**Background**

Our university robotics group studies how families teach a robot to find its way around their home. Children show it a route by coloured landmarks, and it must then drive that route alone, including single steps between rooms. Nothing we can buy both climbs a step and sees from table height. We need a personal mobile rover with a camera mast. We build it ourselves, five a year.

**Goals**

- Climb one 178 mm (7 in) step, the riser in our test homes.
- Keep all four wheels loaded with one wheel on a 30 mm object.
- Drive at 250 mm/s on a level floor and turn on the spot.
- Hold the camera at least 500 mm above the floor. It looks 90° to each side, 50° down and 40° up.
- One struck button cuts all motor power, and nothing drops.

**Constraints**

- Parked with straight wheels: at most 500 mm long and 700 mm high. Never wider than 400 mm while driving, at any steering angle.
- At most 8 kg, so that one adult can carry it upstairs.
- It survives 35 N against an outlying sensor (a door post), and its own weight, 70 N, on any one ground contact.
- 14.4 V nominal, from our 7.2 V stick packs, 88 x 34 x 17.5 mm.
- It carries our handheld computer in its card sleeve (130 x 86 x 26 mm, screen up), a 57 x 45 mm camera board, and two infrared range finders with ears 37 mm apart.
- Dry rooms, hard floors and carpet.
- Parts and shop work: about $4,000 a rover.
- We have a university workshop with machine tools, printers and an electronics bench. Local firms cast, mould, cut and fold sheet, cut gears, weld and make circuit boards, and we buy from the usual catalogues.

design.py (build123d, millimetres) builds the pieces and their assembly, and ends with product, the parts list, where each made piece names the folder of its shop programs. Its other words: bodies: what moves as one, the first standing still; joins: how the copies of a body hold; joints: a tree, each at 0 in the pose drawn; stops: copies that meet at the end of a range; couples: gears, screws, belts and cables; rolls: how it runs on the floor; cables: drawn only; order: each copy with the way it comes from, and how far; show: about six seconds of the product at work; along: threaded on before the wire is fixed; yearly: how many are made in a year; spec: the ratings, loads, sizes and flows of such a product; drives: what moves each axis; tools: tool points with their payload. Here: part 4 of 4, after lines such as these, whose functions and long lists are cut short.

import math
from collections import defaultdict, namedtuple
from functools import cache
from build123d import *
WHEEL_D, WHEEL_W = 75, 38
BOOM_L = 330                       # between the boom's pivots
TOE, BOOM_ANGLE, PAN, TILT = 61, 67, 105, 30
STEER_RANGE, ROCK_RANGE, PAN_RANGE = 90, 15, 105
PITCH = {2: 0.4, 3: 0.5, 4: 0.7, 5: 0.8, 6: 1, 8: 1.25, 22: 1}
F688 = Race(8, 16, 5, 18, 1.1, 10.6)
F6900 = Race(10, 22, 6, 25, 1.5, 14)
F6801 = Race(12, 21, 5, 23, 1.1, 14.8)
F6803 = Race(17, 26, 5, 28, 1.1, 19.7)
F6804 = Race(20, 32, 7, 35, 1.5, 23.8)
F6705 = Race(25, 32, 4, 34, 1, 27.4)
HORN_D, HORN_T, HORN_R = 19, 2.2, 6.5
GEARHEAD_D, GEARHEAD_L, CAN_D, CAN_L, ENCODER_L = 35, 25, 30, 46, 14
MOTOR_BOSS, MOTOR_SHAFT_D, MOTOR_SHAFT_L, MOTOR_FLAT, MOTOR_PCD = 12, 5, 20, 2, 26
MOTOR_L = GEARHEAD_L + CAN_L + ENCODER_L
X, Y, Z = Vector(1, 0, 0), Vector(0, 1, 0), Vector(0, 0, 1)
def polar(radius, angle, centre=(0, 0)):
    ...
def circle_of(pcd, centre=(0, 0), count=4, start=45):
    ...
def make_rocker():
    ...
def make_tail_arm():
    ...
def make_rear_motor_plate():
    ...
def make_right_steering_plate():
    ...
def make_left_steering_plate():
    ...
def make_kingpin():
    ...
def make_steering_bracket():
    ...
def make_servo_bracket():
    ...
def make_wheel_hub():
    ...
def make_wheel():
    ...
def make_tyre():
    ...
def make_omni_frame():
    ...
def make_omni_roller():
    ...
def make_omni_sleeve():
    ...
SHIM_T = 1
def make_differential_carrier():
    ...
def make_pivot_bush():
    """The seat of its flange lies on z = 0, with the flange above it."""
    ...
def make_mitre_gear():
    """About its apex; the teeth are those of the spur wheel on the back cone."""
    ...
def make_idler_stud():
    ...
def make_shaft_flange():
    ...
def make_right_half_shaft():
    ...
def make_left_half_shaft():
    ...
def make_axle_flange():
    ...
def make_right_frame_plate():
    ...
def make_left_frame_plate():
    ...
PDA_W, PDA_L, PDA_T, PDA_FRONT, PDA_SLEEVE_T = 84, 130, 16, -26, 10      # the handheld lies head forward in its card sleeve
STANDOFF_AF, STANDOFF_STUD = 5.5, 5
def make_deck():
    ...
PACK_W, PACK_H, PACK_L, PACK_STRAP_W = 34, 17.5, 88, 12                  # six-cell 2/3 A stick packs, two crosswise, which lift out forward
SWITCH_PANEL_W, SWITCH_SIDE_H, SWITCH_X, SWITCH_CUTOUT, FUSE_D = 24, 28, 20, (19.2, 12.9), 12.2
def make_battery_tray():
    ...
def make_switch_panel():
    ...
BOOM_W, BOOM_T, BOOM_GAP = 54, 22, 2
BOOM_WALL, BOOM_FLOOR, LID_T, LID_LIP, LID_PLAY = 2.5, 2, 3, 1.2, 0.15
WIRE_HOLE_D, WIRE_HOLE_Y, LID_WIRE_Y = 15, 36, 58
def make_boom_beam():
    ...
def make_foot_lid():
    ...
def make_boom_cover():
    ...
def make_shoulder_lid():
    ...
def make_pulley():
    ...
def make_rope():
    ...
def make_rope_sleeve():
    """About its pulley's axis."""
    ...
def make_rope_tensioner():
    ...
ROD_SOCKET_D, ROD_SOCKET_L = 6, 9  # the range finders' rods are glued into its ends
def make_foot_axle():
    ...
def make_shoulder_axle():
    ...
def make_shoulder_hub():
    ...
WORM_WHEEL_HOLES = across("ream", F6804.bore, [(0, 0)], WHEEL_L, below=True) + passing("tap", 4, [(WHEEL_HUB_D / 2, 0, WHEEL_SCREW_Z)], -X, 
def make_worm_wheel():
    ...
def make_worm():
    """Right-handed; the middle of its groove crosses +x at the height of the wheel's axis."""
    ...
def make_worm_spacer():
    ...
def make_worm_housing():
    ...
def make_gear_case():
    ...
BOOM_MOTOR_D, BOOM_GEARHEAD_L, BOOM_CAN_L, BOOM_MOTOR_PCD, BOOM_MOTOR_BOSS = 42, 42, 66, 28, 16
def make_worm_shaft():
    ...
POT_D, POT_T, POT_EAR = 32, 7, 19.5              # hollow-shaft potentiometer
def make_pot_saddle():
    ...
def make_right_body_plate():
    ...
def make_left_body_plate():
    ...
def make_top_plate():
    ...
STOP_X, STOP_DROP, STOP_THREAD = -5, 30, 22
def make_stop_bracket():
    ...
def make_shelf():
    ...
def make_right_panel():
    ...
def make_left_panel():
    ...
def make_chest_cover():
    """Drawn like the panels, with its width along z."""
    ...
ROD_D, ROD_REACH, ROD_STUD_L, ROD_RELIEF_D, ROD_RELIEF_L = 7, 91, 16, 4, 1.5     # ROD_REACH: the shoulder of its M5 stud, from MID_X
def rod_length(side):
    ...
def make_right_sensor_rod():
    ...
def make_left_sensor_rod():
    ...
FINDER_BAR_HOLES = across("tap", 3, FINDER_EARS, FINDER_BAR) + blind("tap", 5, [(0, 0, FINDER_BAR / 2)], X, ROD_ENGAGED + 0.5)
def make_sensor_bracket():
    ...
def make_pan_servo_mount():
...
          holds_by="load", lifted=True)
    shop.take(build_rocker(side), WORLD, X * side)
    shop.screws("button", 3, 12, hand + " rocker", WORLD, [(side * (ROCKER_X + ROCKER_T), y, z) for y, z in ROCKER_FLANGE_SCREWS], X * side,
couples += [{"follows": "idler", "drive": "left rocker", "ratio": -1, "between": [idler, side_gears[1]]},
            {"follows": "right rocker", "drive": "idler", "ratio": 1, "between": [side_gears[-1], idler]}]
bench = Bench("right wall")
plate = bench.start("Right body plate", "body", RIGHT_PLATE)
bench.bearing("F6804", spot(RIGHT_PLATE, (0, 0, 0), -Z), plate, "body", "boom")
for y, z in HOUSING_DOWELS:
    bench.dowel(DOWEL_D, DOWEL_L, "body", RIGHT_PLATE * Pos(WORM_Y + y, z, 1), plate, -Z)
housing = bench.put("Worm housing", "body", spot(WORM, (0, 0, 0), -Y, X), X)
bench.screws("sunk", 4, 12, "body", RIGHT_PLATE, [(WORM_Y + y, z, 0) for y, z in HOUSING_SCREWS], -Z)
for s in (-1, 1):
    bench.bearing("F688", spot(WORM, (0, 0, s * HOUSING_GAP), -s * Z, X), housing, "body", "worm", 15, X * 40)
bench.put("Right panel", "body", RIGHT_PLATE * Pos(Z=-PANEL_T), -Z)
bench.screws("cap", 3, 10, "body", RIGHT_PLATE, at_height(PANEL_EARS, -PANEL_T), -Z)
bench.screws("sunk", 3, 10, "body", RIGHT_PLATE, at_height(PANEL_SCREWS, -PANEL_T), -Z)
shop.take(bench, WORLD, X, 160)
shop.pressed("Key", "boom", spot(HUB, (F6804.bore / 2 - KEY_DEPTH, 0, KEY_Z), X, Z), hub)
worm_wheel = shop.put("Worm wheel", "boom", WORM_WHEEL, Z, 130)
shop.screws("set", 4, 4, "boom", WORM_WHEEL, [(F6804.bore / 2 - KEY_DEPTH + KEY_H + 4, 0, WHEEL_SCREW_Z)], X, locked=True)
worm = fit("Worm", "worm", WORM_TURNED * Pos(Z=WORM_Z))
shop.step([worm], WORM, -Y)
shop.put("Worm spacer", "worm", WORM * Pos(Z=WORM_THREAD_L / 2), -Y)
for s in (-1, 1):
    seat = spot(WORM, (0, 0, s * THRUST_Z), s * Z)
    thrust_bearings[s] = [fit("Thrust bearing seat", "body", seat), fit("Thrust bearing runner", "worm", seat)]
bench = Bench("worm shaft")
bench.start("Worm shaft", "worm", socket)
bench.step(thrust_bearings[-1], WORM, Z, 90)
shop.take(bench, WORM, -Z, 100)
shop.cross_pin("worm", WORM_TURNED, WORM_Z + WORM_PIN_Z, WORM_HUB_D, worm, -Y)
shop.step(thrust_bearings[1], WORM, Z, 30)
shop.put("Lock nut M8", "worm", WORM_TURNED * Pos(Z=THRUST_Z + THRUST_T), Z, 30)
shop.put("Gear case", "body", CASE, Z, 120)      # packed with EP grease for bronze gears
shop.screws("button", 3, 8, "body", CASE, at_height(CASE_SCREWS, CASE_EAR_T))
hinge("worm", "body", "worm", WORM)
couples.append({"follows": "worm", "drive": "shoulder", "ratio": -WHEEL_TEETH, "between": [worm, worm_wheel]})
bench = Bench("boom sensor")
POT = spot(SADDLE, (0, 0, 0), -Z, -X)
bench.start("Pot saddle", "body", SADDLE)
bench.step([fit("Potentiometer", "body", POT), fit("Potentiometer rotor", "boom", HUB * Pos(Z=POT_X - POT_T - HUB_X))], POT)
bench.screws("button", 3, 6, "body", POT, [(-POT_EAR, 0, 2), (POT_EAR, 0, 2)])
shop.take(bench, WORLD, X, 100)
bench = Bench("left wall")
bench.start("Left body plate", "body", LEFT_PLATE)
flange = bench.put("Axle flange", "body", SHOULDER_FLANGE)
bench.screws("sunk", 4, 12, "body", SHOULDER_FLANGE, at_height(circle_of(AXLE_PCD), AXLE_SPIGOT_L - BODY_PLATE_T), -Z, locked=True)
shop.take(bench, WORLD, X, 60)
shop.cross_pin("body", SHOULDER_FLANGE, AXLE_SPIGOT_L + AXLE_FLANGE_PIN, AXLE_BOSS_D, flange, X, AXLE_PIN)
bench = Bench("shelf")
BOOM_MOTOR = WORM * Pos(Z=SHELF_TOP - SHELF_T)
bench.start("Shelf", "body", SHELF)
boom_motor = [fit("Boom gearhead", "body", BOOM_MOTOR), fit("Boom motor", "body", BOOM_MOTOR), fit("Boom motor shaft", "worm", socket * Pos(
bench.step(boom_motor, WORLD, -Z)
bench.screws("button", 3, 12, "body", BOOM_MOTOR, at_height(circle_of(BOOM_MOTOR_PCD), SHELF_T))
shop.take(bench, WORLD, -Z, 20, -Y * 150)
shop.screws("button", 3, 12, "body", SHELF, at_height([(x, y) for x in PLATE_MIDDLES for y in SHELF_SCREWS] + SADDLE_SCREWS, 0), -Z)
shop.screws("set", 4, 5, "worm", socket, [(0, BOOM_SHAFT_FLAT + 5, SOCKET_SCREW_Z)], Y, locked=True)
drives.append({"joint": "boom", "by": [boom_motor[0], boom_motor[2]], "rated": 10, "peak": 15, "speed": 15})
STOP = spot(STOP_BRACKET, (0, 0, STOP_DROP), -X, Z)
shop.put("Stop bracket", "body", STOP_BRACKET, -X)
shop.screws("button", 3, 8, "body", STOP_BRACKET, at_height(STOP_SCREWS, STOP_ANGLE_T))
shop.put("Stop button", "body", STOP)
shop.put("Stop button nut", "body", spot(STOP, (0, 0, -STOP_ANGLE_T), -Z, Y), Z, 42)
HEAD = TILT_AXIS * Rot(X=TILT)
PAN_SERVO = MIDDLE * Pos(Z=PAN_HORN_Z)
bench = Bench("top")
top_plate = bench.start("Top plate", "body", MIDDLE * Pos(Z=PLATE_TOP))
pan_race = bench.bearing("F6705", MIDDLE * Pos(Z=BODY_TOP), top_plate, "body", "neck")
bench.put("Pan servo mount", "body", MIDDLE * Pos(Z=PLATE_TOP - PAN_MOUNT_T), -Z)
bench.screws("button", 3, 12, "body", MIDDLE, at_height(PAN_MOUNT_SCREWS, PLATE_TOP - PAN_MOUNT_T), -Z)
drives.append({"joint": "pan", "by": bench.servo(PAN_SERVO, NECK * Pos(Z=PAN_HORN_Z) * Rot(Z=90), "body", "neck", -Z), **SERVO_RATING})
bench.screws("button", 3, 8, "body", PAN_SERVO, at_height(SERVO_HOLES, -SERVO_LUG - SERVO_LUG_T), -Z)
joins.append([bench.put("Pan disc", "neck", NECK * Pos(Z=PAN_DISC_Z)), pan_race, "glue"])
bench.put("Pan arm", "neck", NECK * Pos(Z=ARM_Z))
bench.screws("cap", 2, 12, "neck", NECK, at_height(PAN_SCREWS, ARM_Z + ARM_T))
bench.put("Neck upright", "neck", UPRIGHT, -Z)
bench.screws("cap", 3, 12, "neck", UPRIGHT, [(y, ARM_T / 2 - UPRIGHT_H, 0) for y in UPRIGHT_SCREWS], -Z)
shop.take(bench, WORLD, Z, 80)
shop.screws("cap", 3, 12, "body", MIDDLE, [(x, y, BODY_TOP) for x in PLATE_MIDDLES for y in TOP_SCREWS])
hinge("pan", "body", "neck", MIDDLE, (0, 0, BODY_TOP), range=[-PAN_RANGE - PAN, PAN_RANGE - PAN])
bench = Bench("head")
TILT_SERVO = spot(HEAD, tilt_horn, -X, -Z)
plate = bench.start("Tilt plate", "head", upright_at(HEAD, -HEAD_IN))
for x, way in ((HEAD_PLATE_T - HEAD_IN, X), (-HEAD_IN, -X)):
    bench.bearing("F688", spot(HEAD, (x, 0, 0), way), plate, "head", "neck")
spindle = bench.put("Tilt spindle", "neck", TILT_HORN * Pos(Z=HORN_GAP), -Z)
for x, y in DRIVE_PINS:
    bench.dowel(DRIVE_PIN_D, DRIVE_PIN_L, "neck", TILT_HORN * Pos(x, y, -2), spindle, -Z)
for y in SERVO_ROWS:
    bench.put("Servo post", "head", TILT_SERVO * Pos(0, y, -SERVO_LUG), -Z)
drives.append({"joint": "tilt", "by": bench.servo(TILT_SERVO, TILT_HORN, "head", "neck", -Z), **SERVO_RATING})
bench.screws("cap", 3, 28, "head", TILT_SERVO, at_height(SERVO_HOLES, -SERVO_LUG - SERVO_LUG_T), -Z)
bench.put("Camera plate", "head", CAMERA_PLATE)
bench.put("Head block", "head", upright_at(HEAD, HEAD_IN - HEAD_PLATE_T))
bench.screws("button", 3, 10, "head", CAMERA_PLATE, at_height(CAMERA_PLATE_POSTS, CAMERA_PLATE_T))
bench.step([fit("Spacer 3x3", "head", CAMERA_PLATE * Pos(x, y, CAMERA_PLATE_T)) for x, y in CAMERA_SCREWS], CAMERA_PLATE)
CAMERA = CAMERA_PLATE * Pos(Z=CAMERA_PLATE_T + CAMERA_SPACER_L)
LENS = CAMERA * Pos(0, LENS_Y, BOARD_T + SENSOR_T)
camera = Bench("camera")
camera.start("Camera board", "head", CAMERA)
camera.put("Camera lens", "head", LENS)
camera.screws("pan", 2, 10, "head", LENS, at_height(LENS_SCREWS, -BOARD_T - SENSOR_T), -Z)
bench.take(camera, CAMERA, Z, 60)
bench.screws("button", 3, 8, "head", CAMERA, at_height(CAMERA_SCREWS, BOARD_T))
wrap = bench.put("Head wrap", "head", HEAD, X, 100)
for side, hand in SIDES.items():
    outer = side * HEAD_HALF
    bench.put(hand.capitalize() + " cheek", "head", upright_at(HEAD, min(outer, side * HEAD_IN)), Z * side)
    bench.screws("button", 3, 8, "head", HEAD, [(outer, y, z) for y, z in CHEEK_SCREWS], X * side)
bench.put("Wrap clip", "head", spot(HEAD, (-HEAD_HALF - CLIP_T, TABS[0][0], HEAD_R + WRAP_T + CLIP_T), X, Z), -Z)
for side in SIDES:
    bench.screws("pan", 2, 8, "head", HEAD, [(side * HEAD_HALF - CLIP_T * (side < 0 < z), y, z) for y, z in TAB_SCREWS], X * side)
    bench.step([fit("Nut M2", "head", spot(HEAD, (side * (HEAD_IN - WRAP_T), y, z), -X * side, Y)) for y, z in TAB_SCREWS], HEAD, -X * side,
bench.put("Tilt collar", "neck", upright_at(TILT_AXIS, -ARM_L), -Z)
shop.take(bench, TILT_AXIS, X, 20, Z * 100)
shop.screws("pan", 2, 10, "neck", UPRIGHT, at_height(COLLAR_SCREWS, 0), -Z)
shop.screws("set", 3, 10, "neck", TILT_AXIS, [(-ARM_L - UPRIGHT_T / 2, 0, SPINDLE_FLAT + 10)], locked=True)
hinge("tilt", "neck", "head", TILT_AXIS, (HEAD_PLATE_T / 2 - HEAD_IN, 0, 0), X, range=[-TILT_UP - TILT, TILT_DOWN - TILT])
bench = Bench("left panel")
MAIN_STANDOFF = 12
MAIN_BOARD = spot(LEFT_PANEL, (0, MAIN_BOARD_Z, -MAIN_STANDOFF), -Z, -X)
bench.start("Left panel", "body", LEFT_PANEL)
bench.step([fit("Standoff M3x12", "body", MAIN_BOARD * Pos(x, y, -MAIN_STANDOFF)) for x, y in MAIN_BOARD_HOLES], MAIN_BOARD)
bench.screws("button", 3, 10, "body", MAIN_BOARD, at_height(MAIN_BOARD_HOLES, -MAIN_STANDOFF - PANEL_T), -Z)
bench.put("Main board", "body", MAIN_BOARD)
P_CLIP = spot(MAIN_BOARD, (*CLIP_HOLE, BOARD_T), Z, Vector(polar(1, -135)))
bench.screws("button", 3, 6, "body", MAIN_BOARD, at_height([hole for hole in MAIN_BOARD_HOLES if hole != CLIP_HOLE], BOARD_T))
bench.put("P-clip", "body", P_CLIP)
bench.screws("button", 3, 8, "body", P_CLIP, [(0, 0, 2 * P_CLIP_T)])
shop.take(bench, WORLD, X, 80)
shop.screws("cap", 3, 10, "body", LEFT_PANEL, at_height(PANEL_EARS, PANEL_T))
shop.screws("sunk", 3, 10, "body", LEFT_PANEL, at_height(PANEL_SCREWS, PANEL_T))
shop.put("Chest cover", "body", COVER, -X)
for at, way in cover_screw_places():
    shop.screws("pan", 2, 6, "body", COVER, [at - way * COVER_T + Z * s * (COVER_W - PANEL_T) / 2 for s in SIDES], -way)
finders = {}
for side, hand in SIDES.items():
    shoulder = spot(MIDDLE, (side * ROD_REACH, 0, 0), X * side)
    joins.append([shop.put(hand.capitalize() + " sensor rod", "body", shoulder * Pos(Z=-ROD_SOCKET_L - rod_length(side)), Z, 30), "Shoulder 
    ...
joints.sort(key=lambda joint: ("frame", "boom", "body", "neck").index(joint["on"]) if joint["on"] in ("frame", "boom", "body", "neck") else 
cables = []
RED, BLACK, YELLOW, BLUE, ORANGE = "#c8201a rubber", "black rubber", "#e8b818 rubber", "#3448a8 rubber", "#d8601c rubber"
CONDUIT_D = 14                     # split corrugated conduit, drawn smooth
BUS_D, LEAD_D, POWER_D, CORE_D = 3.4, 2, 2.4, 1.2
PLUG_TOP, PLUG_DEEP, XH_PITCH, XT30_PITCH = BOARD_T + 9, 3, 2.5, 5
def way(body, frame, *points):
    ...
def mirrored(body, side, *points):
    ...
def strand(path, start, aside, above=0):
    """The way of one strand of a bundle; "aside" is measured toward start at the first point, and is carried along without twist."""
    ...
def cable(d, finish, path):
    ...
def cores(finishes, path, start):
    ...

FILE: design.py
def main_plug(name, lean=(0, 4), pin=0):
    x, y = MAIN_SOCKETS[name]
    return way("body", MAIN_BOARD, (x, y + pin, PLUG_TOP), (x + lean[0], y + pin + lean[1], PLUG_TOP + 10))


def wheel_plug(side, wheel, name):
    x, y = WHEEL_SOCKETS[name]
    return way(SIDES[side] + " rocker", wheel_boards[side, wheel], (x, y - PLUG_DEEP, BOARD_T + 3))


def encoder_plug(name, body):
    return way(body, motors[name], (CAN_D / 2 + 12, 0, ENCODER_L / 2 - MOTOR_L), (CAN_D / 2 + 3, 0, ENCODER_L / 2 - MOTOR_L))


# ---------------------------------------------------------------- down the boom to both rockers
# The leads pass square through the grommets, and each conduit runs up to its grommet.
SHOULDER_LOOP = (way("body", BODY, (-47, 14, 40), (-66, 16, 44), (-86, 25, 32), (-98, 32, 8))
                 + way("boom", BOOM, (25, 320, -33), (9, 303, -25), (1, 295, -13), (0, BOOM_L - WIRE_HOLE_Y, -3)))
TRUNK = [*way("body", BODY, (28, 24, -46), (21, 30, -22), (9, 38, 0), (-2, 39, 18), (-12, 31, 31), (-22, 20, 38.5), (-35, 15, 39.5)), *SHOULDER_LOOP,
         *way("boom", BOOM, (0, BOOM_L - WIRE_HOLE_Y - 0.5, 4), (0, 290, 9.5), (0, 282, 11.3), (0, 250, 11.3), (0, BOOM_L / 2, 11.3), (0, 90, 11.3))]
OUT_OF_BOOM = {-1: way("boom", BOOM, (0, 48, 11.3), (0, 40, 9.5), (0, WIRE_HOLE_Y + 0.5, 4)), 1: way("boom", BOOM, (0, 72, 10), (0, 62, 11.5), (0, LID_WIRE_Y + 0.5, 17))}
RIGHT_LOOP = (way("boom", BOOM, (0, WIRE_HOLE_Y, -3), (-1, WIRE_HOLE_Y - 2, -16))
              + way("right rocker", WORLD, (-102, 99, 156), (-122, 101, 133), (-126, 92, 106), (-112, 80, 85), (-92, 74, 79), (-75, 74, 88)))
CROSSOVER = way("boom", BOOM, (0, LID_WIRE_Y, BOOM_T + 3), (3, LID_WIRE_Y - 2, BOOM_T + 15)) + way("frame", WORLD, (-5, 79, 180), (24, 59, 181), (55, 54, 190), (76, 57, 193))
DROP = way("frame", WORLD, (90, 68, 189), (86, 80, 177), (71, 76, 168), (68, 61, 160))
LEFT_LOOP = way("frame", WORLD, (82, 53, 154)) + way("left rocker", WORLD, (112, 49, 152), (144, 49, 147), (162, 63, 127), (154, 79, 109), (126, 89, 105), (98, 85, 116))
for path in (SHOULDER_LOOP, RIGHT_LOOP, CROSSOVER, LEFT_LOOP):
    cable(CONDUIT_D, "black plastic", path)
TO_ROCKER = {-1: RIGHT_LOOP, 1: CROSSOVER + DROP + LEFT_LOOP}
# Inside a rocker the leads pass over its pivot and along its back, out of the way of a step's edge.
UP_THE_ROCKER = {-1: [(72, 84, 106)], 1: [(85, 89, 116)]}
ALONG_THE_BACK = [(79, 103, 124), (79.2, 120, 130), (80, 140, 132), (84.4, 169, 134.2), (84.4, 186, 129.6), (84.4, 203, 122.8), (83.5, 209, 120.5)]
FORWARD = {-1: [(71, 66, 103), (77, 54, 113)], 1: [(86, 80, 113), (83.5, 68, 112)]}
LANE = BUS_D + 0.05                # seven leads lie in a hexagon


def to_rocker(side, plug, lane):
    return main_plug(plug) + strand(TRUNK + OUT_OF_BOOM[side] + TO_ROCKER[side], X, *(polar(LANE, 60 * lane) if lane else (0, 0)))


def along_rocker(side, points, aside=0, above=0):
    return mirrored(SIDES[side] + " rocker", side, *[(x + aside, y, z + above) for x, y, z in points])


def over_board(plug):
    """From above, down into a socket of a wheel board."""
    (body, at), = plug
    return [(body, at + Vector(0, -0.5, 10)), *plug]


PAIR = BUS_D / 2 + 0.05            # four leads lie in a square
for side, lanes in ((-1, (1, 2, 3)), (1, (4, 5, 6))):
    hand = SIDES[side]
    rocker, knuckle = hand + " rocker", hand + " knuckle"
    for wheel, lane, aside, finish in zip(("rear", "front"), lanes, (PAIR, -PAIR), (RED, BLUE)):
        cable(BUS_D, finish, to_rocker(side, f"{hand} {wheel} bus", lane) + along_rocker(side, UP_THE_ROCKER[side] + ALONG_THE_BACK, aside, aside) + over_board(wheel_plug(side, wheel, "bus")))
    cable(LEAD_D, YELLOW, to_rocker(side, hand + " steering", lanes[2]) + along_rocker(side, FORWARD[side])
          + mirrored(rocker, side, (84, 35, 118), (84, -10, 113), (88, -28, 108), (103, -33, 112), (114, -27, 128)) + way(rocker, steering[side], SERVO_LEAD))

    # motor leads, each in a short conduit
    bow = {-1: [(61, 12, 86), (56, 42, 78), (62, 62, 72)], 1: [(72, 10, 82), (69, 42, 73), (68, 62, 72)]}[side]
    front = mirrored(rocker, side, (75, -14, 85)) + mirrored(knuckle, side, *bow)
    cable(BUS_D, ORANGE, over_board(wheel_plug(side, "front", "motor"))[::-1] + along_rocker(side, ALONG_THE_BACK[::-1], -PAIR, PAIR)
          + mirrored(rocker, side, (81.5, 88, 111), (83, 60, 107), (84, 30, 109), (83, -12, 111), (79, -26, 98)) + front + encoder_plug(hand + " front", knuckle))
    rear = mirrored(rocker, side, (70, 226 - 6 * side, 123), (55, 225, 120), (40, 224, 107), (26, 225, 85))
    plug = wheel_plug(side, "rear", "motor")
    cable(BUS_D, ORANGE, plug + [(rocker, plug[0][1] + Vector(-side, 0, 12))] + rear + encoder_plug(hand + " rear", rocker))
    cable(CONDUIT_D, "black plastic", front)
    cable(CONDUIT_D, "black plastic", rear)
cable(2.4, BLACK, to_rocker(-1, "handheld", 0) + along_rocker(-1, UP_THE_ROCKER[-1] + ALONG_THE_BACK, PAIR, -PAIR) + way("right rocker", WORLD, (-84, 230, 117), (-82, 261, 123))
      + way("frame", WORLD, (-58, 296, 135), (-5, 303, 149), (48, 300, 152), (72, 274, 150), (60, 254, 154), (38, 260, 166), (21, 258, 177))
      + way("frame", PDA, (0, PDA_FRONT + PDA_L + 32, PDA_SLEEVE_T + 2.5)))

# ---------------------------------------------------------------- body and head
cable(LEAD_D, RED, way("body", PAN_SERVO, SERVO_LEAD) + way("body", BODY, (18, -24, 5), (26, -27, -18), (31, -26, -41)) + main_plug("pan")[::-1])
cable(LEAD_D, BLUE, way("body", POT, (0, POT_D / 2 + 4, POT_T / 2)) + way("body", BODY, (0.5, -4, 27), (2, -16, 27), (10, -28, 12), (19, -31, -15), (27, -30, -41)) + main_plug("potentiometer")[::-1])
for finish, x in ((RED, -8), (BLACK, 8)):
    cable(1.8, finish, way("body", BOOM_MOTOR, (0, x, -BOOM_GEARHEAD_L - BOOM_CAN_L), (8, x, -BOOM_GEARHEAD_L - BOOM_CAN_L - 9), (26, x / 2 - 4, -BOOM_GEARHEAD_L - BOOM_CAN_L - 4))
          + main_plug("boom motor", (-x / 4, -2), math.copysign(XH_PITCH / 2, x))[::-1])
FINDER_WAYS = {-1: [(-111, -2, 32), (-90, 4, 53), (-64, 2, 58), (-48, -8, 46), (-36, -12, 39), (-20, -16, 37), (-6, -26, 34), (11, -33, 14), (21, -30, -20), (23, -24, -41)],
               1: [(148, 0, 24), (132, 8, 38), (106, 20, 55), (76, 24, 62), (52, 21, 60), (43, 20, 45), (41, 19, 10), (37, 12, -41)]}
for side, hand in SIDES.items():
    cores((RED, BLACK, YELLOW), way("body", finders[side], (0, 12.5, 2.7)) + way("body", BODY, *FINDER_WAYS[side]) + main_plug(hand + " finder")[::-1], X)
cores((YELLOW, RED, BLACK), way("head", TILT_SERVO, SERVO_LEAD) + way("head", HEAD, (11, 22, -4), (-4, 23, -10), (-18, 18, -18), (WRAP_SLOT_X, 17, -28), (WRAP_SLOT_X, 17, -42))
      + way("body", BODY, (-14, -4, 74), (-26, 14, 78), (-9, 26, 82), (18, 20, 79), (38, 2, 69), (49, -12, 50), (45, -17, 15), (38, -16, -20), (31, -14, -41)) + main_plug("tilt")[::-1], Z)
RIBBON = [*way("head", CAMERA, (*RIBBON_SOCKET, -6)), *way("head", HEAD, (-13, -28, -17), (-20, -5, -20), (WRAP_SLOT_X, 14, -19), (WRAP_SLOT_X, 28, -18)),
          *way("body", BODY, (-30, -20, 118), (-49, 2, 97), (-54, 18, 78), (-41, 28, 63), (-19, 30, 58), (4, 28, 63), (29, 22, 68), (48, 10, 52), (42, 12, 20), (36, 13, -10), (32, 2, -41)), *main_plug("camera")[::-1]]
cores(["#b8a898 rubber"] * 8, RIBBON, heading(HEAD, Z))

# ---------------------------------------------------------------- supply
# The block's four ways: the packs' minus, their middle, their plus, and the feed behind fuse and main switch.
LEAD_OUT = [[(-48, -39, 4), (-42, -64, 9.5)], [(-48, -49, 5), (-44, -69, 9.5)], [(-50, -71, 7), (-38, -83, 10)], [(-49, -81, 6), (-32, -90, 8)]]
for k, (pack, finish) in enumerate((pack, finish) for pack in PACKS for finish in (RED, BLACK)):
    lead, pole = way("frame", pack, (8 * (k % 2) - 4, -PACK_L / 2, 0)), way("frame", PLUG_BLOCK, (-21, 6 - 3 * k, 1), (-14, 6 - 3 * k, 4))
    over_packs = way("frame", SLOPE, *LEAD_OUT[k], (-5, -82 - 3 * k, 10), (38, -96 - 2 * k, 8 - 3 * k))
    cable(POWER_D, finish, lead + over_packs + pole)
switch_tab = lambda x: way("frame", SWITCH_PANEL, (x - SWITCH_X, 0, 17))
FUSE_TAIL, FUSE_SIDE = way("frame", SWITCH_PANEL, (SWITCH_X, 0, 21)), way("frame", SWITCH_PANEL, (SWITCH_X - 6, 0, 16))
for k, (tab, x) in enumerate(((FUSE_TAIL, SWITCH_X), (switch_tab(-3.5), -SWITCH_X - 3.5))):
    beside_deck = way("frame", SLOPE, (53, -63 + 1.5 * k, 14), (47.5, -48, 14 + 2.5 * k), (47.5, -10, 14.5 + 2.5 * k), (47, 34, 14.5 + 2.5 * k), (46, 50, 10 - 2 * k), (43, 48, -11 + k))
    cable(POWER_D, RED, way("frame", PLUG_BLOCK, (4 * k + 5, 8, 4)) + beside_deck + way("frame", SWITCH_PANEL, (x + 10, -4, 26 + 3 * k)) + tab)
cable(POWER_D, RED, FUSE_SIDE + way("frame", SWITCH_PANEL, (6, 0, 23), (-9, 0, 24)) + switch_tab(3.5))
for s in (-1, 1):
    tab = way("body", STOP, (s * STOP_TAB_X, 0, -STOP_BODY_L - STOP_TAB_L), (s * STOP_TAB_X, -5, -STOP_BODY_L - STOP_TAB_L - 10))
    cable(POWER_D, RED, tab + way("body", BODY, (16, -5, -88 - 3 * s), (24, 20, -114 - 3 * s)) + main_plug("stop", (4, 2), -s * XT30_PITCH / 2)[::-1])
# The white cable's slack lies in a loop on the packs, under the aerial. With the boom fully forward it still bends on more than four diameters.
SLACK = [(50, -71, 15), (42, -59, 18), (28, -42, 13), (9, -29, 12), (-15, -24, 12), (-35, -36, 12), (-39, -58, 13), (-25, -76, 15), (-2, -80, 14), (23, -76, 16), (40, -64, 29)]
cable(SUPPLY_D, "#e8e4d8 rubber", way("frame", PLUG_BLOCK, (-6, 8, 4)) + way("frame", SLOPE, *SLACK)
      + way("frame", WORLD, (60, 70, 153), (63, 108, 194)) + way("body", MAIN_BOARD, (81, -82, 3), (71, -65, 6)) + way("body", P_CLIP, *[(P_CLIP_REACH, y, SUPPLY_D / 2 + P_CLIP_T) for y in (4, -4)])
      + way("body", MAIN_BOARD, (44, -40, 8), (21, -39, 21), (-8, -42, 30), (-31, -38, 24)) + main_plug("supply")[:1])

if __name__ == "__main__":
    assembly = Compound(children=[
        *[at * make_differential_carrier() for at in places["Differential carrier"]],  # Differential carrier
        *[at * make_idler_stud() for at in places["Idler stud"]],  # Idler stud
        *[at * make_pivot_bush() for at in places["Pivot bush"]],  # Pivot bush
        *[at * make_mitre_gear() for at in places["Mitre gear"]],  # Mitre gear
        *[at * make_right_frame_plate() for at in places["Right frame plate"]],  # Right frame plate
        *[at * make_left_frame_plate() for at in places["Left frame plate"]],  # Left frame plate
        *[at * make_shaft_flange() for at in places["Shaft flange"]],  # Shaft flange
        *[at * make_axle_flange() for at in places["Axle flange"]],  # Axle flange
        *[at * make_right_half_shaft() for at in places["Right half shaft"]],  # Right half shaft
        *[at * make_left_half_shaft() for at in places["Left half shaft"]],  # Left half shaft
        *[at * make_battery_tray() for at in places["Battery tray"]],  # Battery tray
        *[at * make_plug_block() for at in places["Plug block"]],  # Plug block
        *[at * make_switch_panel() for at in places["Switch panel"]],  # Switch panel
        *[at * make_rocker_switch() for at in places["Main switch"]],  # Main switch
        *[at * make_fuse_holder() for at in places["Fuse holder"]],  # Fuse holder
        *[at * make_deck() for at in places["Deck"]],  # Deck
        *[at * make_card_sleeve() for at in places["Card sleeve"]],  # Card sleeve
        *[at * make_handheld() for at in places["Handheld"]],  # Handheld
        *[at * make_handheld_screen() for at in places["Handheld screen"]],  # Handheld screen
        *[at * make_handheld_tie() for at in places["Handheld tie"]],  # Handheld tie
        *[at * make_pack() for at in places["Battery pack"]],  # Battery pack
        *[at * make_pack_strap() for at in places["Pack strap"]],  # Pack strap
        *[at * make_boom_beam() for at in places["Boom beam"]],  # Boom beam
        *[at * make_foot_axle() for at in places["Foot axle"]],  # Foot axle
        *[at * make_pulley() for at in places["Pulley"]],  # Pulley
        *[at * make_rope_sleeve() for at in places["Rope sleeve"]],  # Rope sleeve
        *[at * make_shoulder_axle() for at in places["Shoulder axle"]],  # Shoulder axle
        *[at * make_rope() for at in places["Boom rope"]],  # Boom rope
        *[at * make_rope_tensioner() for at in places["Rope tensioner"]],  # Rope tensioner
        *[at * make_harness_tie() for at in places["Harness tie"]],  # Harness tie
        *[at * make_grommet(BOOM_FLOOR) for at in places["Floor grommet"]],  # Floor grommet
        *[at * make_grommet(LID_T) for at in places["Lid grommet"]],  # Lid grommet
        *[at * make_foot_lid() for at in places["Foot lid"]],  # Foot lid
        *[at * make_shoulder_lid() for at in places["Shoulder lid"]],  # Shoulder lid
        *[at * make_shoulder_hub() for at in places["Shoulder hub"]],  # Shoulder hub
        *[at * make_boom_cover() for at in places["Boom cover"]],  # Boom cover
        *[at * make_rocker() for at in places["Rocker"]],  # Rocker
        *[at * make_rear_motor_plate() for at in places["Rear motor plate"]],  # Rear motor plate
        *[at * make_wheel_gearhead() for at in places["Wheel gearhead"]],  # Wheel gearhead
        *[at * make_wheel_motor() for at in places["Wheel motor"]],  # Wheel motor
        *[at * make_wheel_encoder() for at in places["Wheel encoder"]],  # Wheel encoder
        *[at * make_wheel_motor_shaft() for at in places["Wheel motor shaft"]],  # Wheel motor shaft
        *[at * make_wheel_hub() for at in places["Wheel hub"]],  # Wheel hub
        *[at * make_wheel() for at in places["Wheel"]],  # Wheel
        *[at * make_tyre() for at in places["Tyre"]],  # Tyre
        *[at * make_right_steering_plate() for at in places["Right steering plate"]],  # Right steering plate
        *[at * make_left_steering_plate() for at in places["Left steering plate"]],  # Left steering plate
        *[at * make_kingpin() for at in places["Kingpin"]],  # Kingpin
        *[at * make_servo_bracket() for at in places["Servo bracket"]],  # Servo bracket
        *[at * make_servo_post() for at in places["Servo post"]],  # Servo post
        *[at * make_servo() for at in places["Servo"]],  # Servo
        *[at * make_servo_horn() for at in places["Servo horn"]],  # Servo horn
        *[at * make_servo_case_screw() for at in places["Servo case screw"]],  # Servo case screw
        *[at * make_steering_bracket() for at in places["Steering bracket"]],  # Steering bracket
        *[at * make_tail_arm() for at in places["Tail arm"]],  # Tail arm
        *[at * make_omni_sleeve() for at in places["Omni sleeve"]],  # Omni sleeve
        *[at * make_omni_frame() for at in places["Omni frame"]],  # Omni frame
        *[at * make_omni_roller() for at in places["Omni roller"]],  # Omni roller
        *[at * make_wheel_board() for at in places["Wheel board"]],  # Wheel board
        *[at * make_rocker_tie(1) for at in places["Front rocker tie"]],  # Front rocker tie
        *[at * make_rocker_tie(2) for at in places["Rear rocker tie"]],  # Rear rocker tie
        *[at * make_right_body_plate() for at in places["Right body plate"]],  # Right body plate
        *[at * make_worm_housing() for at in places["Worm housing"]],  # Worm housing
        *[at * make_right_panel() for at in places["Right panel"]],  # Right panel
        *[at * make_worm_wheel() for at in places["Worm wheel"]],  # Worm wheel
        *[at * make_worm() for at in places["Worm"]],  # Worm
        *[at * make_worm_spacer() for at in places["Worm spacer"]],  # Worm spacer
        *[at * make_worm_shaft() for at in places["Worm shaft"]],  # Worm shaft
        *[at * make_gear_case() for at in places["Gear case"]],  # Gear case
        *[at * make_pot_saddle() for at in places["Pot saddle"]],  # Pot saddle
        *[at * make_potentiometer() for at in places["Potentiometer"]],  # Potentiometer
        *[at * make_potentiometer_rotor() for at in places["Potentiometer rotor"]],  # Potentiometer rotor
        *[at * make_left_body_plate() for at in places["Left body plate"]],  # Left body plate
        *[at * make_shelf() for at in places["Shelf"]],  # Shelf
        *[at * make_boom_gearhead() for at in places["Boom gearhead"]],  # Boom gearhead
        *[at * make_boom_motor() for at in places["Boom motor"]],  # Boom motor
        *[at * make_boom_motor_shaft() for at in places["Boom motor shaft"]],  # Boom motor shaft
        *[at * make_stop_bracket() for at in places["Stop bracket"]],  # Stop bracket
        *[at * make_stop_button() for at in places["Stop button"]],  # Stop button
        *[at * make_stop_nut() for at in places["Stop button nut"]],  # Stop button nut
        *[at * make_top_plate() for at in places["Top plate"]],  # Top plate
        *[at * make_pan_servo_mount() for at in places["Pan servo mount"]],  # Pan servo mount
        *[at * make_pan_disc() for at in places["Pan disc"]],  # Pan disc
        *[at * make_pan_arm() for at in places["Pan arm"]],  # Pan arm
        *[at * make_neck_upright() for at in places["Neck upright"]],  # Neck upright
        *[at * make_tilt_plate() for at in places["Tilt plate"]],  # Tilt plate
        *[at * make_tilt_spindle() for at in places["Tilt spindle"]],  # Tilt spindle
        *[at * make_camera_plate() for at in places["Camera plate"]],  # Camera plate

        *[at * make_head_block() for at in places["Head block"]],  # Head block
        *[at * make_camera_board() for at in places["Camera board"]],  # Camera board
        *[at * make_camera_lens() for at in places["Camera lens"]],  # Camera lens
        *[at * make_head_wrap() for at in places["Head wrap"]],  # Head wrap
        *[at * make_right_cheek() for at in places["Right cheek"]],  # Right cheek
        *[at * make_left_cheek() for at in places["Left cheek"]],  # Left cheek
        *[at * make_wrap_clip() for at in places["Wrap clip"]],  # Wrap clip
        *[at * make_tilt_collar() for at in places["Tilt collar"]],  # Tilt collar
        *[at * make_left_panel() for at in places["Left panel"]],  # Left panel
        *[at * make_main_board() for at in places["Main board"]],  # Main board
        *[at * make_p_clip() for at in places["P-clip"]],  # P-clip
        *[at * make_chest_cover() for at in places["Chest cover"]],  # Chest cover
        *[at * make_right_sensor_rod() for at in places["Right sensor rod"]],  # Right sensor rod
        *[at * make_sensor_bracket() for at in places["Sensor bracket"]],  # Sensor bracket
        *[at * make_range_finder() for at in places["Range finder"]],  # Range finder
        *[at * make_range_finder_plug() for at in places["Range finder plug"]],  # Range finder plug
        *[at * make_left_sensor_rod() for at in places["Left sensor rod"]],  # Left sensor rod
        *[at * make_inner_ring(F688) for at in places["Bearing F688 inner ring"]],  # Bearing F688 inner ring
        *[at * make_outer_ring(F688) for at in places["Bearing F688 outer ring"]],  # Bearing F688 outer ring
        *[at * make_inner_ring(F6705) for at in places["Bearing F6705 inner ring"]],  # Bearing F6705 inner ring
        *[at * make_outer_ring(F6705) for at in places["Bearing F6705 outer ring"]],  # Bearing F6705 outer ring
        *[at * make_inner_ring(F6900) for at in places["Bearing F6900 inner ring"]],  # Bearing F6900 inner ring
        *[at * make_outer_ring(F6900) for at in places["Bearing F6900 outer ring"]],  # Bearing F6900 outer ring
        *[at * make_inner_ring(F6801) for at in places["Bearing F6801 inner ring"]],  # Bearing F6801 inner ring
        *[at * make_outer_ring(F6801) for at in places["Bearing F6801 outer ring"]],  # Bearing F6801 outer ring
        *[at * make_inner_ring(F6803) for at in places["Bearing F6803 inner ring"]],  # Bearing F6803 inner ring
        *[at * make_outer_ring(F6803) for at in places["Bearing F6803 outer ring"]],  # Bearing F6803 outer ring
        *[at * make_inner_ring(F6804) for at in places["Bearing F6804 inner ring"]],  # Bearing F6804 inner ring
        *[at * make_outer_ring(F6804) for at in places["Bearing F6804 outer ring"]],  # Bearing F6804 outer ring
        *[at * make_thrust_seat() for at in places["Thrust bearing seat"]],  # Thrust bearing seat
        *[at * make_thrust_runner() for at in places["Thrust bearing runner"]],  # Thrust bearing runner
        *[at * make_screw("ISO7380", 3, 5) for at in places["Button screw M3x5"]],  # Button screw M3x5
        *[at * make_screw("ISO7380", 3, 6) for at in places["Button screw M3x6"]],  # Button screw M3x6
        *[at * make_screw("ISO7380", 3, 8) for at in places["Button screw M3x8"]],  # Button screw M3x8
        *[at * make_screw("ISO7380", 3, 10) for at in places["Button screw M3x10"]],  # Button screw M3x10
        *[at * make_screw("ISO7380", 3, 12) for at in places["Button screw M3x12"]],  # Button screw M3x12
        *[at * make_screw("ISO7380", 3, 12) for at in places["Button screw M3x12, thread lock"]],  # Button screw M3x12, thread lock
        *[at * make_screw("ISO7380", 4, 8) for at in places["Button screw M4x8, thread lock"]],  # Button screw M4x8, thread lock
        *[at * make_screw("ISO7380", 6, 10) for at in places["Button screw M6x10, thread lock"]],  # Button screw M6x10, thread lock
        *[at * make_screw("ISO4762", 2, 12) for at in places["Cap screw M2x12"]],  # Cap screw M2x12
        *[at * make_screw("ISO4762", 3, 8) for at in places["Cap screw M3x8"]],  # Cap screw M3x8
        *[at * make_screw("ISO4762", 3, 10) for at in places["Cap screw M3x10"]],  # Cap screw M3x10
        *[at * make_screw("ISO4762", 3, 12) for at in places["Cap screw M3x12"]],  # Cap screw M3x12
        *[at * make_screw("ISO4762", 3, 28) for at in places["Cap screw M3x28"]],  # Cap screw M3x28
        *[at * make_screw("ISO4762", 4, 16) for at in places["Cap screw M4x16"]],  # Cap screw M4x16
        *[at * make_screw("ISO4762", 5, 50) for at in places["Cap screw M5x50"]],  # Cap screw M5x50
        *[at * make_circlip() for at in places["Circlip 17"]],  # Circlip 17
        *[at * make_clinch_nut() for at in places["Clinch nut M3"]],  # Clinch nut M3
        *[at * make_screw("ISO10642", 3, 6) for at in places["Countersunk screw M3x6, thread lock"]],  # Countersunk screw M3x6, thread lock
        *[at * make_screw("ISO10642", 3, 8) for at in places["Countersunk screw M3x8"]],  # Countersunk screw M3x8
        *[at * make_screw("ISO10642", 3, 10) for at in places["Countersunk screw M3x10"]],  # Countersunk screw M3x10
        *[at * make_screw("ISO10642", 3, 10) for at in places["Countersunk screw M3x10, thread lock"]],  # Countersunk screw M3x10, thread lock
        *[at * make_screw("ISO10642", 4, 12) for at in places["Countersunk screw M4x12"]],  # Countersunk screw M4x12
        *[at * make_screw("ISO10642", 4, 12) for at in places["Countersunk screw M4x12, thread lock"]],  # Countersunk screw M4x12, thread lock
        *[at * make_dowel(2, 5) for at in places["Dowel 2x5"]],  # Dowel 2x5
        *[at * make_dowel(3, 10) for at in places["Dowel 3x10"]],  # Dowel 3x10
        *[at * make_dowel(6, 10) for at in places["Dowel 6x10"]],  # Dowel 6x10
        *[at * make_dowel(6, 26) for at in places["Dowel 6x26"]],  # Dowel 6x26
        *[at * make_key() for at in places["Key"]],  # Key
        *[at * make_ring(4.3, 12, 1) for at in places["Large washer M4"]],  # Large washer M4
        *[at * make_nut(4, True) for at in places["Lock nut M4"]],  # Lock nut M4
        *[at * make_nut(5, True) for at in places["Lock nut M5"]],  # Lock nut M5
        *[at * make_nut(8, True) for at in places["Lock nut M8"]],  # Lock nut M8
        *[at * make_nut(2) for at in places["Nut M2"]],  # Nut M2
        *[at * make_nut(5) for at in places["Nut M5"]],  # Nut M5
        *[at * make_screw("ISO7045", 2, 6) for at in places["Pan screw M2x6"]],  # Pan screw M2x6
        *[at * make_screw("ISO7045", 2, 8) for at in places["Pan screw M2x8"]],  # Pan screw M2x8
        *[at * make_screw("ISO7045", 2, 10) for at in places["Pan screw M2x10"]],  # Pan screw M2x10
        *[at * make_screw("ISO4026", 3, 10) for at in places["Set screw M3x10, thread lock"]],  # Set screw M3x10, thread lock
        *[at * make_screw("ISO4026", 4, 4) for at in places["Set screw M4x4, thread lock"]],  # Set screw M4x4, thread lock
        *[at * make_screw("ISO4026", 4, 5) for at in places["Set screw M4x5, thread lock"]],  # Set screw M4x5, thread lock
        *[at * make_ring(10, 13, SHIM_T) for at in places["Shim 10x13x1"]],  # Shim 10x13x1
        *[at * make_ring(3.2, 6, CAMERA_SPACER_L) for at in places["Spacer 3x3"]],  # Spacer 3x3
        *[at * make_spring_pin(3, 14) for at in places["Spring pin 3x14"]],  # Spring pin 3x14
        *[at * make_spring_pin(3, 18) for at in places["Spring pin 3x18"]],  # Spring pin 3x18
        *[at * make_spring_pin(3, 22) for at in places["Spring pin 3x22"]],  # Spring pin 3x22
        *[at * make_spring_pin(4, 18) for at in places["Spring pin 4x18"]],  # Spring pin 4x18
        *[at * make_spring_pin(4, 32) for at in places["Spring pin 4x32"]],  # Spring pin 4x32
        *[at * make_ring(*SPRING_WASHER) for at in places["Spring washer M4"]],  # Spring washer M4
        *[at * make_standoff(6, True) for at in places["Standoff M3x6"]],  # Standoff M3x6
        *[at * make_standoff(10, True) for at in places["Standoff M3x10"]],  # Standoff M3x10
        *[at * make_standoff(MAIN_STANDOFF, False) for at in places["Standoff M3x12"]],  # Standoff M3x12
        *[at * make_ring(*WASHERS[5]) for at in places["Washer M5"]],  # Washer M5
        *[at * make_ring(*WASHERS[6]) for at in places["Washer M6"]],  # Washer M6
    ])


def thread(d, start, end, male=False):
    return {"male": male, "d": d, "pitch": PITCH[d], "from": list(start), "to": list(end)}


def tapped(holes):
    return [thread(h.d, h.at, h.at + h.along * h.depth) for h in holes if h.kind == "tap"]


def rod_threads(side):
    shoulder = ROD_SOCKET_L + rod_length(side)
    return [thread(5, (0, 0, shoulder + ROD_RELIEF_L), (0, 0, shoulder + ROD_STUD_L), True)]


def made(material, finish, *names):
    return {name: {"folder": name.lower().replace(" ", "_"), "material": material, "finish": finish} for name in names}


def unit(bought, *parts):
    """The parts of one bought unit: name, material, finish and grams."""
    return {name: {"bought": bought, "material": material, "finish": finish, "grams": grams} for name, material, finish, grams in parts}


pieces = {
    **made("aluminium 6061-T6", "aluminium", "Rocker", "Rear motor plate", "Right steering plate", "Left steering plate", "Steering bracket", "Servo bracket", "Servo post",
           "Differential carrier", "Shaft flange", "Axle flange", "Right frame plate", "Left frame plate", "Deck", "Boom beam", "Foot lid", "Boom cover", "Shoulder lid", "Pulley",
           "Worm housing", "Pot saddle", "Right body plate", "Left body plate", "Top plate", "Shelf", "Stop bracket", "Pan servo mount", "Pan disc", "Pan arm", "Neck upright",
           "Tilt collar", "Tilt plate", "Head block", "Camera plate"),
    **made("aluminium 5052-H32", "aluminium", "Battery tray", "Switch panel"),
    **made("stainless steel 304", "stainless steel", "Wrap clip"),
    **made("stainless steel 303", "stainless steel", "Kingpin", "Tilt spindle", "Wheel hub", "Worm shaft"),
    **made("alloy steel 42CrMo4", "steel", "Right half shaft", "Left half shaft", "Foot axle", "Shoulder axle", "Idler stud"),
    **made("aluminium 7075-T6", "aluminium", "Shoulder hub", "Right sensor rod", "Left sensor rod"),
    **made("PA12", "black plastic", "Gear case"),
    **made("brass C360", "brass", "Omni sleeve", "Worm spacer"),
    **made("acetal (POM)", "black plastic", "Tail arm", "Sensor bracket"),
    **made("ABS", "black plastic", "Right panel", "Left panel", "Right cheek", "Left cheek"),
    **made("ABS", "#f7d708 plastic", "Chest cover", "Head wrap"),
    **made("FR4", "green", "Main board", "Wheel board"),
    **unit("geared DC motor 35 mm 12 V 7 W 60.5:1, 0.7 N m, with 500-line encoder", ("Wheel gearhead", "steel", "brass", 80), ("Wheel motor", "steel", "dark grey paint", 105),
           ("Wheel encoder", "ABS", "black plastic", 15), ("Wheel motor shaft", "steel", "steel", 5)),
    **unit("geared DC motor 42 mm 12 V 15 W 38:1, 0.7 N m at 125 rpm", ("Boom gearhead", "steel", "black paint", 170), ("Boom motor", "steel", "black paint", 250),
           ("Boom motor shaft", "steel", "steel", 6)),
    **unit("standard hobby servo 6 V 0.75 N m, 270 degrees of travel, metal gears, potentiometer, disc horn", ("Servo", "PA6", "black plastic", 48), ("Servo horn", "aluminium", "aluminium", 4),
           ("Servo case screw", "steel", "zinc steel", 0.5)),
    **unit("model-car wheel 75 x 38, five spokes, 12 mm hexagon, with its tyre glued on", ("Wheel", "PA6", "#a8a6a0 plastic", 21), ("Tyre", "rubber", "#3b342e rubber", 40)),
    **unit("omni wheel 40 mm, six rollers", ("Omni frame", "acetal (POM)", "#c4c0b8 plastic", 9), ("Omni roller", "TPU", "#f0581c plastic", 2)),
    **unit("hollow-shaft potentiometer 10 k, 17 mm bore", ("Potentiometer", "PBT-GF30", "black plastic", 7), ("Potentiometer rotor", "acetal (POM)", "white plastic", 1)),
    **unit("Sharp GP2D12 infrared range finder 5 V, with plug", ("Range finder", "ABS", "black plastic", 4), ("Range finder plug", "PA6", "#e6dcb4 plastic", 0.5)),
    **unit("CMUcam vision board 5 V 1 W", ("Camera board", "FR4", "#1c7a44 plastic", 24)),
    **unit("M12 lens in its holder", ("Camera lens", "ABS", "black plastic", 6)),
    **unit("iPAQ handheld computer in its card sleeve, with wireless card and serial plug", ("Handheld", "ABS", "#c9c9c6 plastic", 160), ("Handheld screen", "glass", "#9b9870 plastic", 15),
           ("Card sleeve", "ABS", "#45423e plastic", 150)),
    **unit("NiMH stick pack 7.2 V 1.6 Ah, six high-drain 2/3 A cells", ("Battery pack", "steel", "#e3c21e plastic", 135)),
    **unit("pluggable terminal block 20 A, four ways, keyed plugs with cord grip", ("Plug block", "PC", "#c8281e plastic", 12)),
    **unit("rocker switch 16 A, snap-in", ("Main switch", "PA6", "black plastic", 5)),
    **unit("emergency stop button 22 mm, red mushroom, latching, opens 20 A at 24 V DC", ("Stop button", "PA6", "red plastic", 28)),
    **unit("panel nut M22x1", ("Stop button nut", "PA6", "black plastic", 1)),
    **unit("snap-in fuse holder with fuse 15 A", ("Fuse holder", "PA6", "black plastic", 6)),
    **unit("mitre gear, module 1.25, 20 teeth, case-hardened, supplied finished: bore 10 H7 with a 0.8 chamfer at the back, and a 3 mm pin hole across the hub in line with a tooth",
           ("Mitre gear", "case-hardening steel 16MnCr5", "blackened steel", 32)),
    **unit("worm, module 1.25, one start, right hand, hardened and ground, supplied finished: bore 8 H7 and a 3 mm pin hole", ("Worm", "case-hardening steel 16MnCr5", "steel", 37)),
    **unit("throated worm wheel, module 1.25, 50 teeth, for 40 mm centres, supplied finished: bore 20 H7, keyway and M4 set screw hole", ("Worm wheel", "phosphor bronze", "bronze", 235)),
    **unit("stainless wire rope 2 mm, 7 x 19, prestretched, with two swage-on M4 turnbuckles and their locking clips", ("Boom rope", "stainless steel 304", "stainless steel", 13),
           ("Rope tensioner", "stainless steel 304", "stainless steel", 8)),
    **unit("swage-on stop sleeve 4.4 x 10 for 2 mm rope", ("Rope sleeve", "stainless steel 304", "stainless steel", 1)),
    **unit("rubber grommet, bore 12, for a 15 mm hole in 2 mm sheet", ("Floor grommet", "rubber", "grey rubber", 0.6)),
    **unit("rubber grommet, bore 12, for a 15 mm hole in 3 mm sheet", ("Lid grommet", "rubber", "grey rubber", 0.7)),
    **unit("ball thrust bearing F8-19M 8x19x7", ("Thrust bearing seat", "bearing steel 100Cr6", "steel", 3.5), ("Thrust bearing runner", "bearing steel 100Cr6", "steel", 5.5)),
    **unit("wrapped flanged bush ISO 3547 10x12x7, flange 18x1, steel lined with bronze and PTFE", ("Pivot bush", "steel", "steel", 2.5)),
    **unit("cable tie 2.2 mm", ("Harness tie", "PA6", "#d8453c plastic", 0.2)),
    **unit("cable tie 2.5 x 60 mm", ("Front rocker tie", "PA6", "black plastic", 0.2)),
    **unit("cable tie 2.5 x 80 mm", ("Rear rocker tie", "PA6", "black plastic", 0.2)),
    **unit("P-clip, cable clamp for 5 mm", ("P-clip", "PA6", "white plastic", 0.4)),
    **unit("releasable cable tie 4 mm", ("Handheld tie", "PA6", "#e8dcb8 plastic", 1)),
    **unit("hook-and-loop strap 12 mm", ("Pack strap", "fabric", "black fabric", 3)),
    **{f"Bearing {size} {which} ring": {"bought": f"flanged ball bearing {size}ZZ {race.bore}x{race.outside}x{race.width}", "material": "bearing steel 100Cr6", "finish": "steel"}
       for size, race in (("F688", F688), ("F6900", F6900), ("F6801", F6801), ("F6803", F6803), ("F6804", F6804), ("F6705", F6705)) for which in ("inner", "outer")},
    **{f"Standoff M3x{long}": {"bought": f"hexagon standoff M3x{long}, male-female", "material": "brass", "finish": "nickel",
                               "threads": [thread(3, (0, 0, long), (0, 0, long - 4.5)), thread(3, (0, 0, 0), (0, 0, -STANDOFF_STUD), True)]} for long in BOARD_STANDOFFS},
    "Standoff M3x12": {"bought": "hexagon standoff M3x12, female", "material": "brass", "finish": "nickel", "threads": [thread(3, (0, 0, 0), (0, 0, MAIN_STANDOFF))]},
    "Circlip 17": {"bought": "circlip DIN 471 17x1", "material": "spring steel", "finish": "blackened steel", "flexible": True},
    "Shim 10x13x1": {"bought": "shim ring 10x13x1", "material": "steel", "finish": "steel"},
    "Spacer 3x3": {"bought": "nylon spacer 3.2x6x3", "material": "PA6", "finish": "white plastic"},
    "Key": {"bought": "parallel key DIN 6885-3 6x4x20", "material": "steel C45", "finish": "steel"},
    "Large washer M4": {"bought": "large washer ISO 7093 M4", "material": "steel", "finish": "zinc steel"},
    "Spring washer M4": {"bought": "conical spring washer DIN 6796 M4", "material": "spring steel", "finish": "blackened steel"},
    "Washer M5": {"bought": "ISO7089 M5"}, "Washer M6": {"bought": "ISO7089 M6"},
    "Nut M2": {"bought": "ISO4032 M2"}, "Nut M5": {"bought": "ISO4032 M5"},
    "Lock nut M4": {"bought": "ISO10511 M4"}, "Lock nut M5": {"bought": "ISO7040 M5"}, "Lock nut M8": {"bought": "ISO7040 M8"},
    "Clinch nut M3": {"bought": "CLINCH M3"},
    **fasteners,
}
for name, threads in {
    "Wheel gearhead": [thread(3, (x, y, 0), (x, y, -7)) for x, y in circle_of(MOTOR_PCD)],
    "Boom gearhead": [thread(3, (x, y, 0), (x, y, -7)) for x, y in circle_of(BOOM_MOTOR_PCD)],
    "Servo horn": [thread(2, (0, y, 0), (0, y, -HORN_T)) for y in (-HORN_R, HORN_R)],
    "Camera lens": [thread(2, (x, y, 0), (x, y, LENS_EAR_T)) for x, y in LENS_SCREWS],
    "Right sensor rod": rod_threads(-1), "Left sensor rod": rod_threads(1),
    "Sensor bracket": tapped(FINDER_BAR_HOLES),
    "Worm wheel": tapped(WORM_WHEEL_HOLES),
    "Stop button": [thread(STOP_THREAD, (0, 0, 0), (0, 0, -STOP_THREAD_L), True)], "Stop button nut": [thread(STOP_THREAD, (0, 0, 0), (0, 0, STOP_NUT_T))],
}.items():
    pieces[name]["threads"] = threads

DRIVE_ON = 250
WHEEL_TURN = round(360 * DRIVE_ON / (math.pi * WHEEL_D))

product = {
    "name": "A step-climbing wheeled robot with a camera mast",
    "yearly": 5,
    "pieces": pieces,
    "bodies": dict(bodies),
    "joins": joins,
    "joints": joints,
    "couples": couples,
    "drives": drives,
    "stops": [{"joint": "left rocker", "at": angle, "between": ["Dowel 6x26-1", "Left frame plate-1"]} for angle in (-ROCK_RANGE, ROCK_RANGE)],
    "rolls": {"along": [0, -1, 0], "wheels": rolling},
    "tools": [{"on": "Camera lens-1", "at": point(LENS, (0, 0, 13)), "payload_kg": 0}],
    # Rails, from two 7.2 V packs in series through the plug block, the 15 A fuse, the main switch and the white cable (2 x 1.5 mm2) to the main board:
    #   14.4 V logic feed, 0.5 A: 5 V converter (1 A) for the controller, both range finders, the potentiometer and the camera
    #   14.4 V motor feed, cut by the red stop button, 12.6 A with every drive at its limit: five DRV8871 bridges and two 6 V converters
    #   6 V for the two steering servos, and 6 V for pan and tilt: 5 A each, of which two stalled servos take 4
    # Wheel motors (held to 1.8 A) and their encoders: each on its own wheel board, which makes its own 5 V, by a six-core lead. A board reports duty and speed, from which
    # the controller has the wheel's load and so finds a step. Its four-core bus lead (0.34 mm2 for power) runs through the boom from a 2.5 A fuse and a bus channel of its own.
    # Boom motor (held to 1.6 A): bridge on the main board, red and black lead; the worm holds it, so it has no brake. Potentiometer and range finders: analogue inputs.
    # Servos: pulse outputs of the main board, three-core leads. Camera: grey ribbon, serial. Handheld: thin black serial lead; it has its own cell.
    "cables": cables,
    "order": shop.steps,
    "show": [
        {"move": {"right steering": -TOE, "left steering": -TOE, "pan": -PAN, "tilt": -TILT}, "seconds": 1},
        {"move": {"roll": DRIVE_ON, "right front wheel": -WHEEL_TURN, "left front wheel": WHEEL_TURN, "boom": 50 - BOOM_ANGLE}, "seconds": 1.5},
        {"move": {"boom": 120 - BOOM_ANGLE, "tilt": 15}, "seconds": 2},
        {"move": {"boom": 0, "pan": -PAN - 60, "tilt": -TILT}, "seconds": 1.5},
    ],
    "spec": {"size": [457, 305, 610], "grams": 6300, "volts": 14.4,
             # the boom's rated torque; a range finder run into a door post; the whole rover tipped back on one omni wheel
             "loads": [{"joint": "boom", "newton_metres": 10}, {"on": "Sensor bracket-2", "newtons": 35, "way": [0, 1, 0]},
                       {"on": "Omni sleeve-1", "newtons": 70, "way": [0, -0.7, 0.7]}]},
}
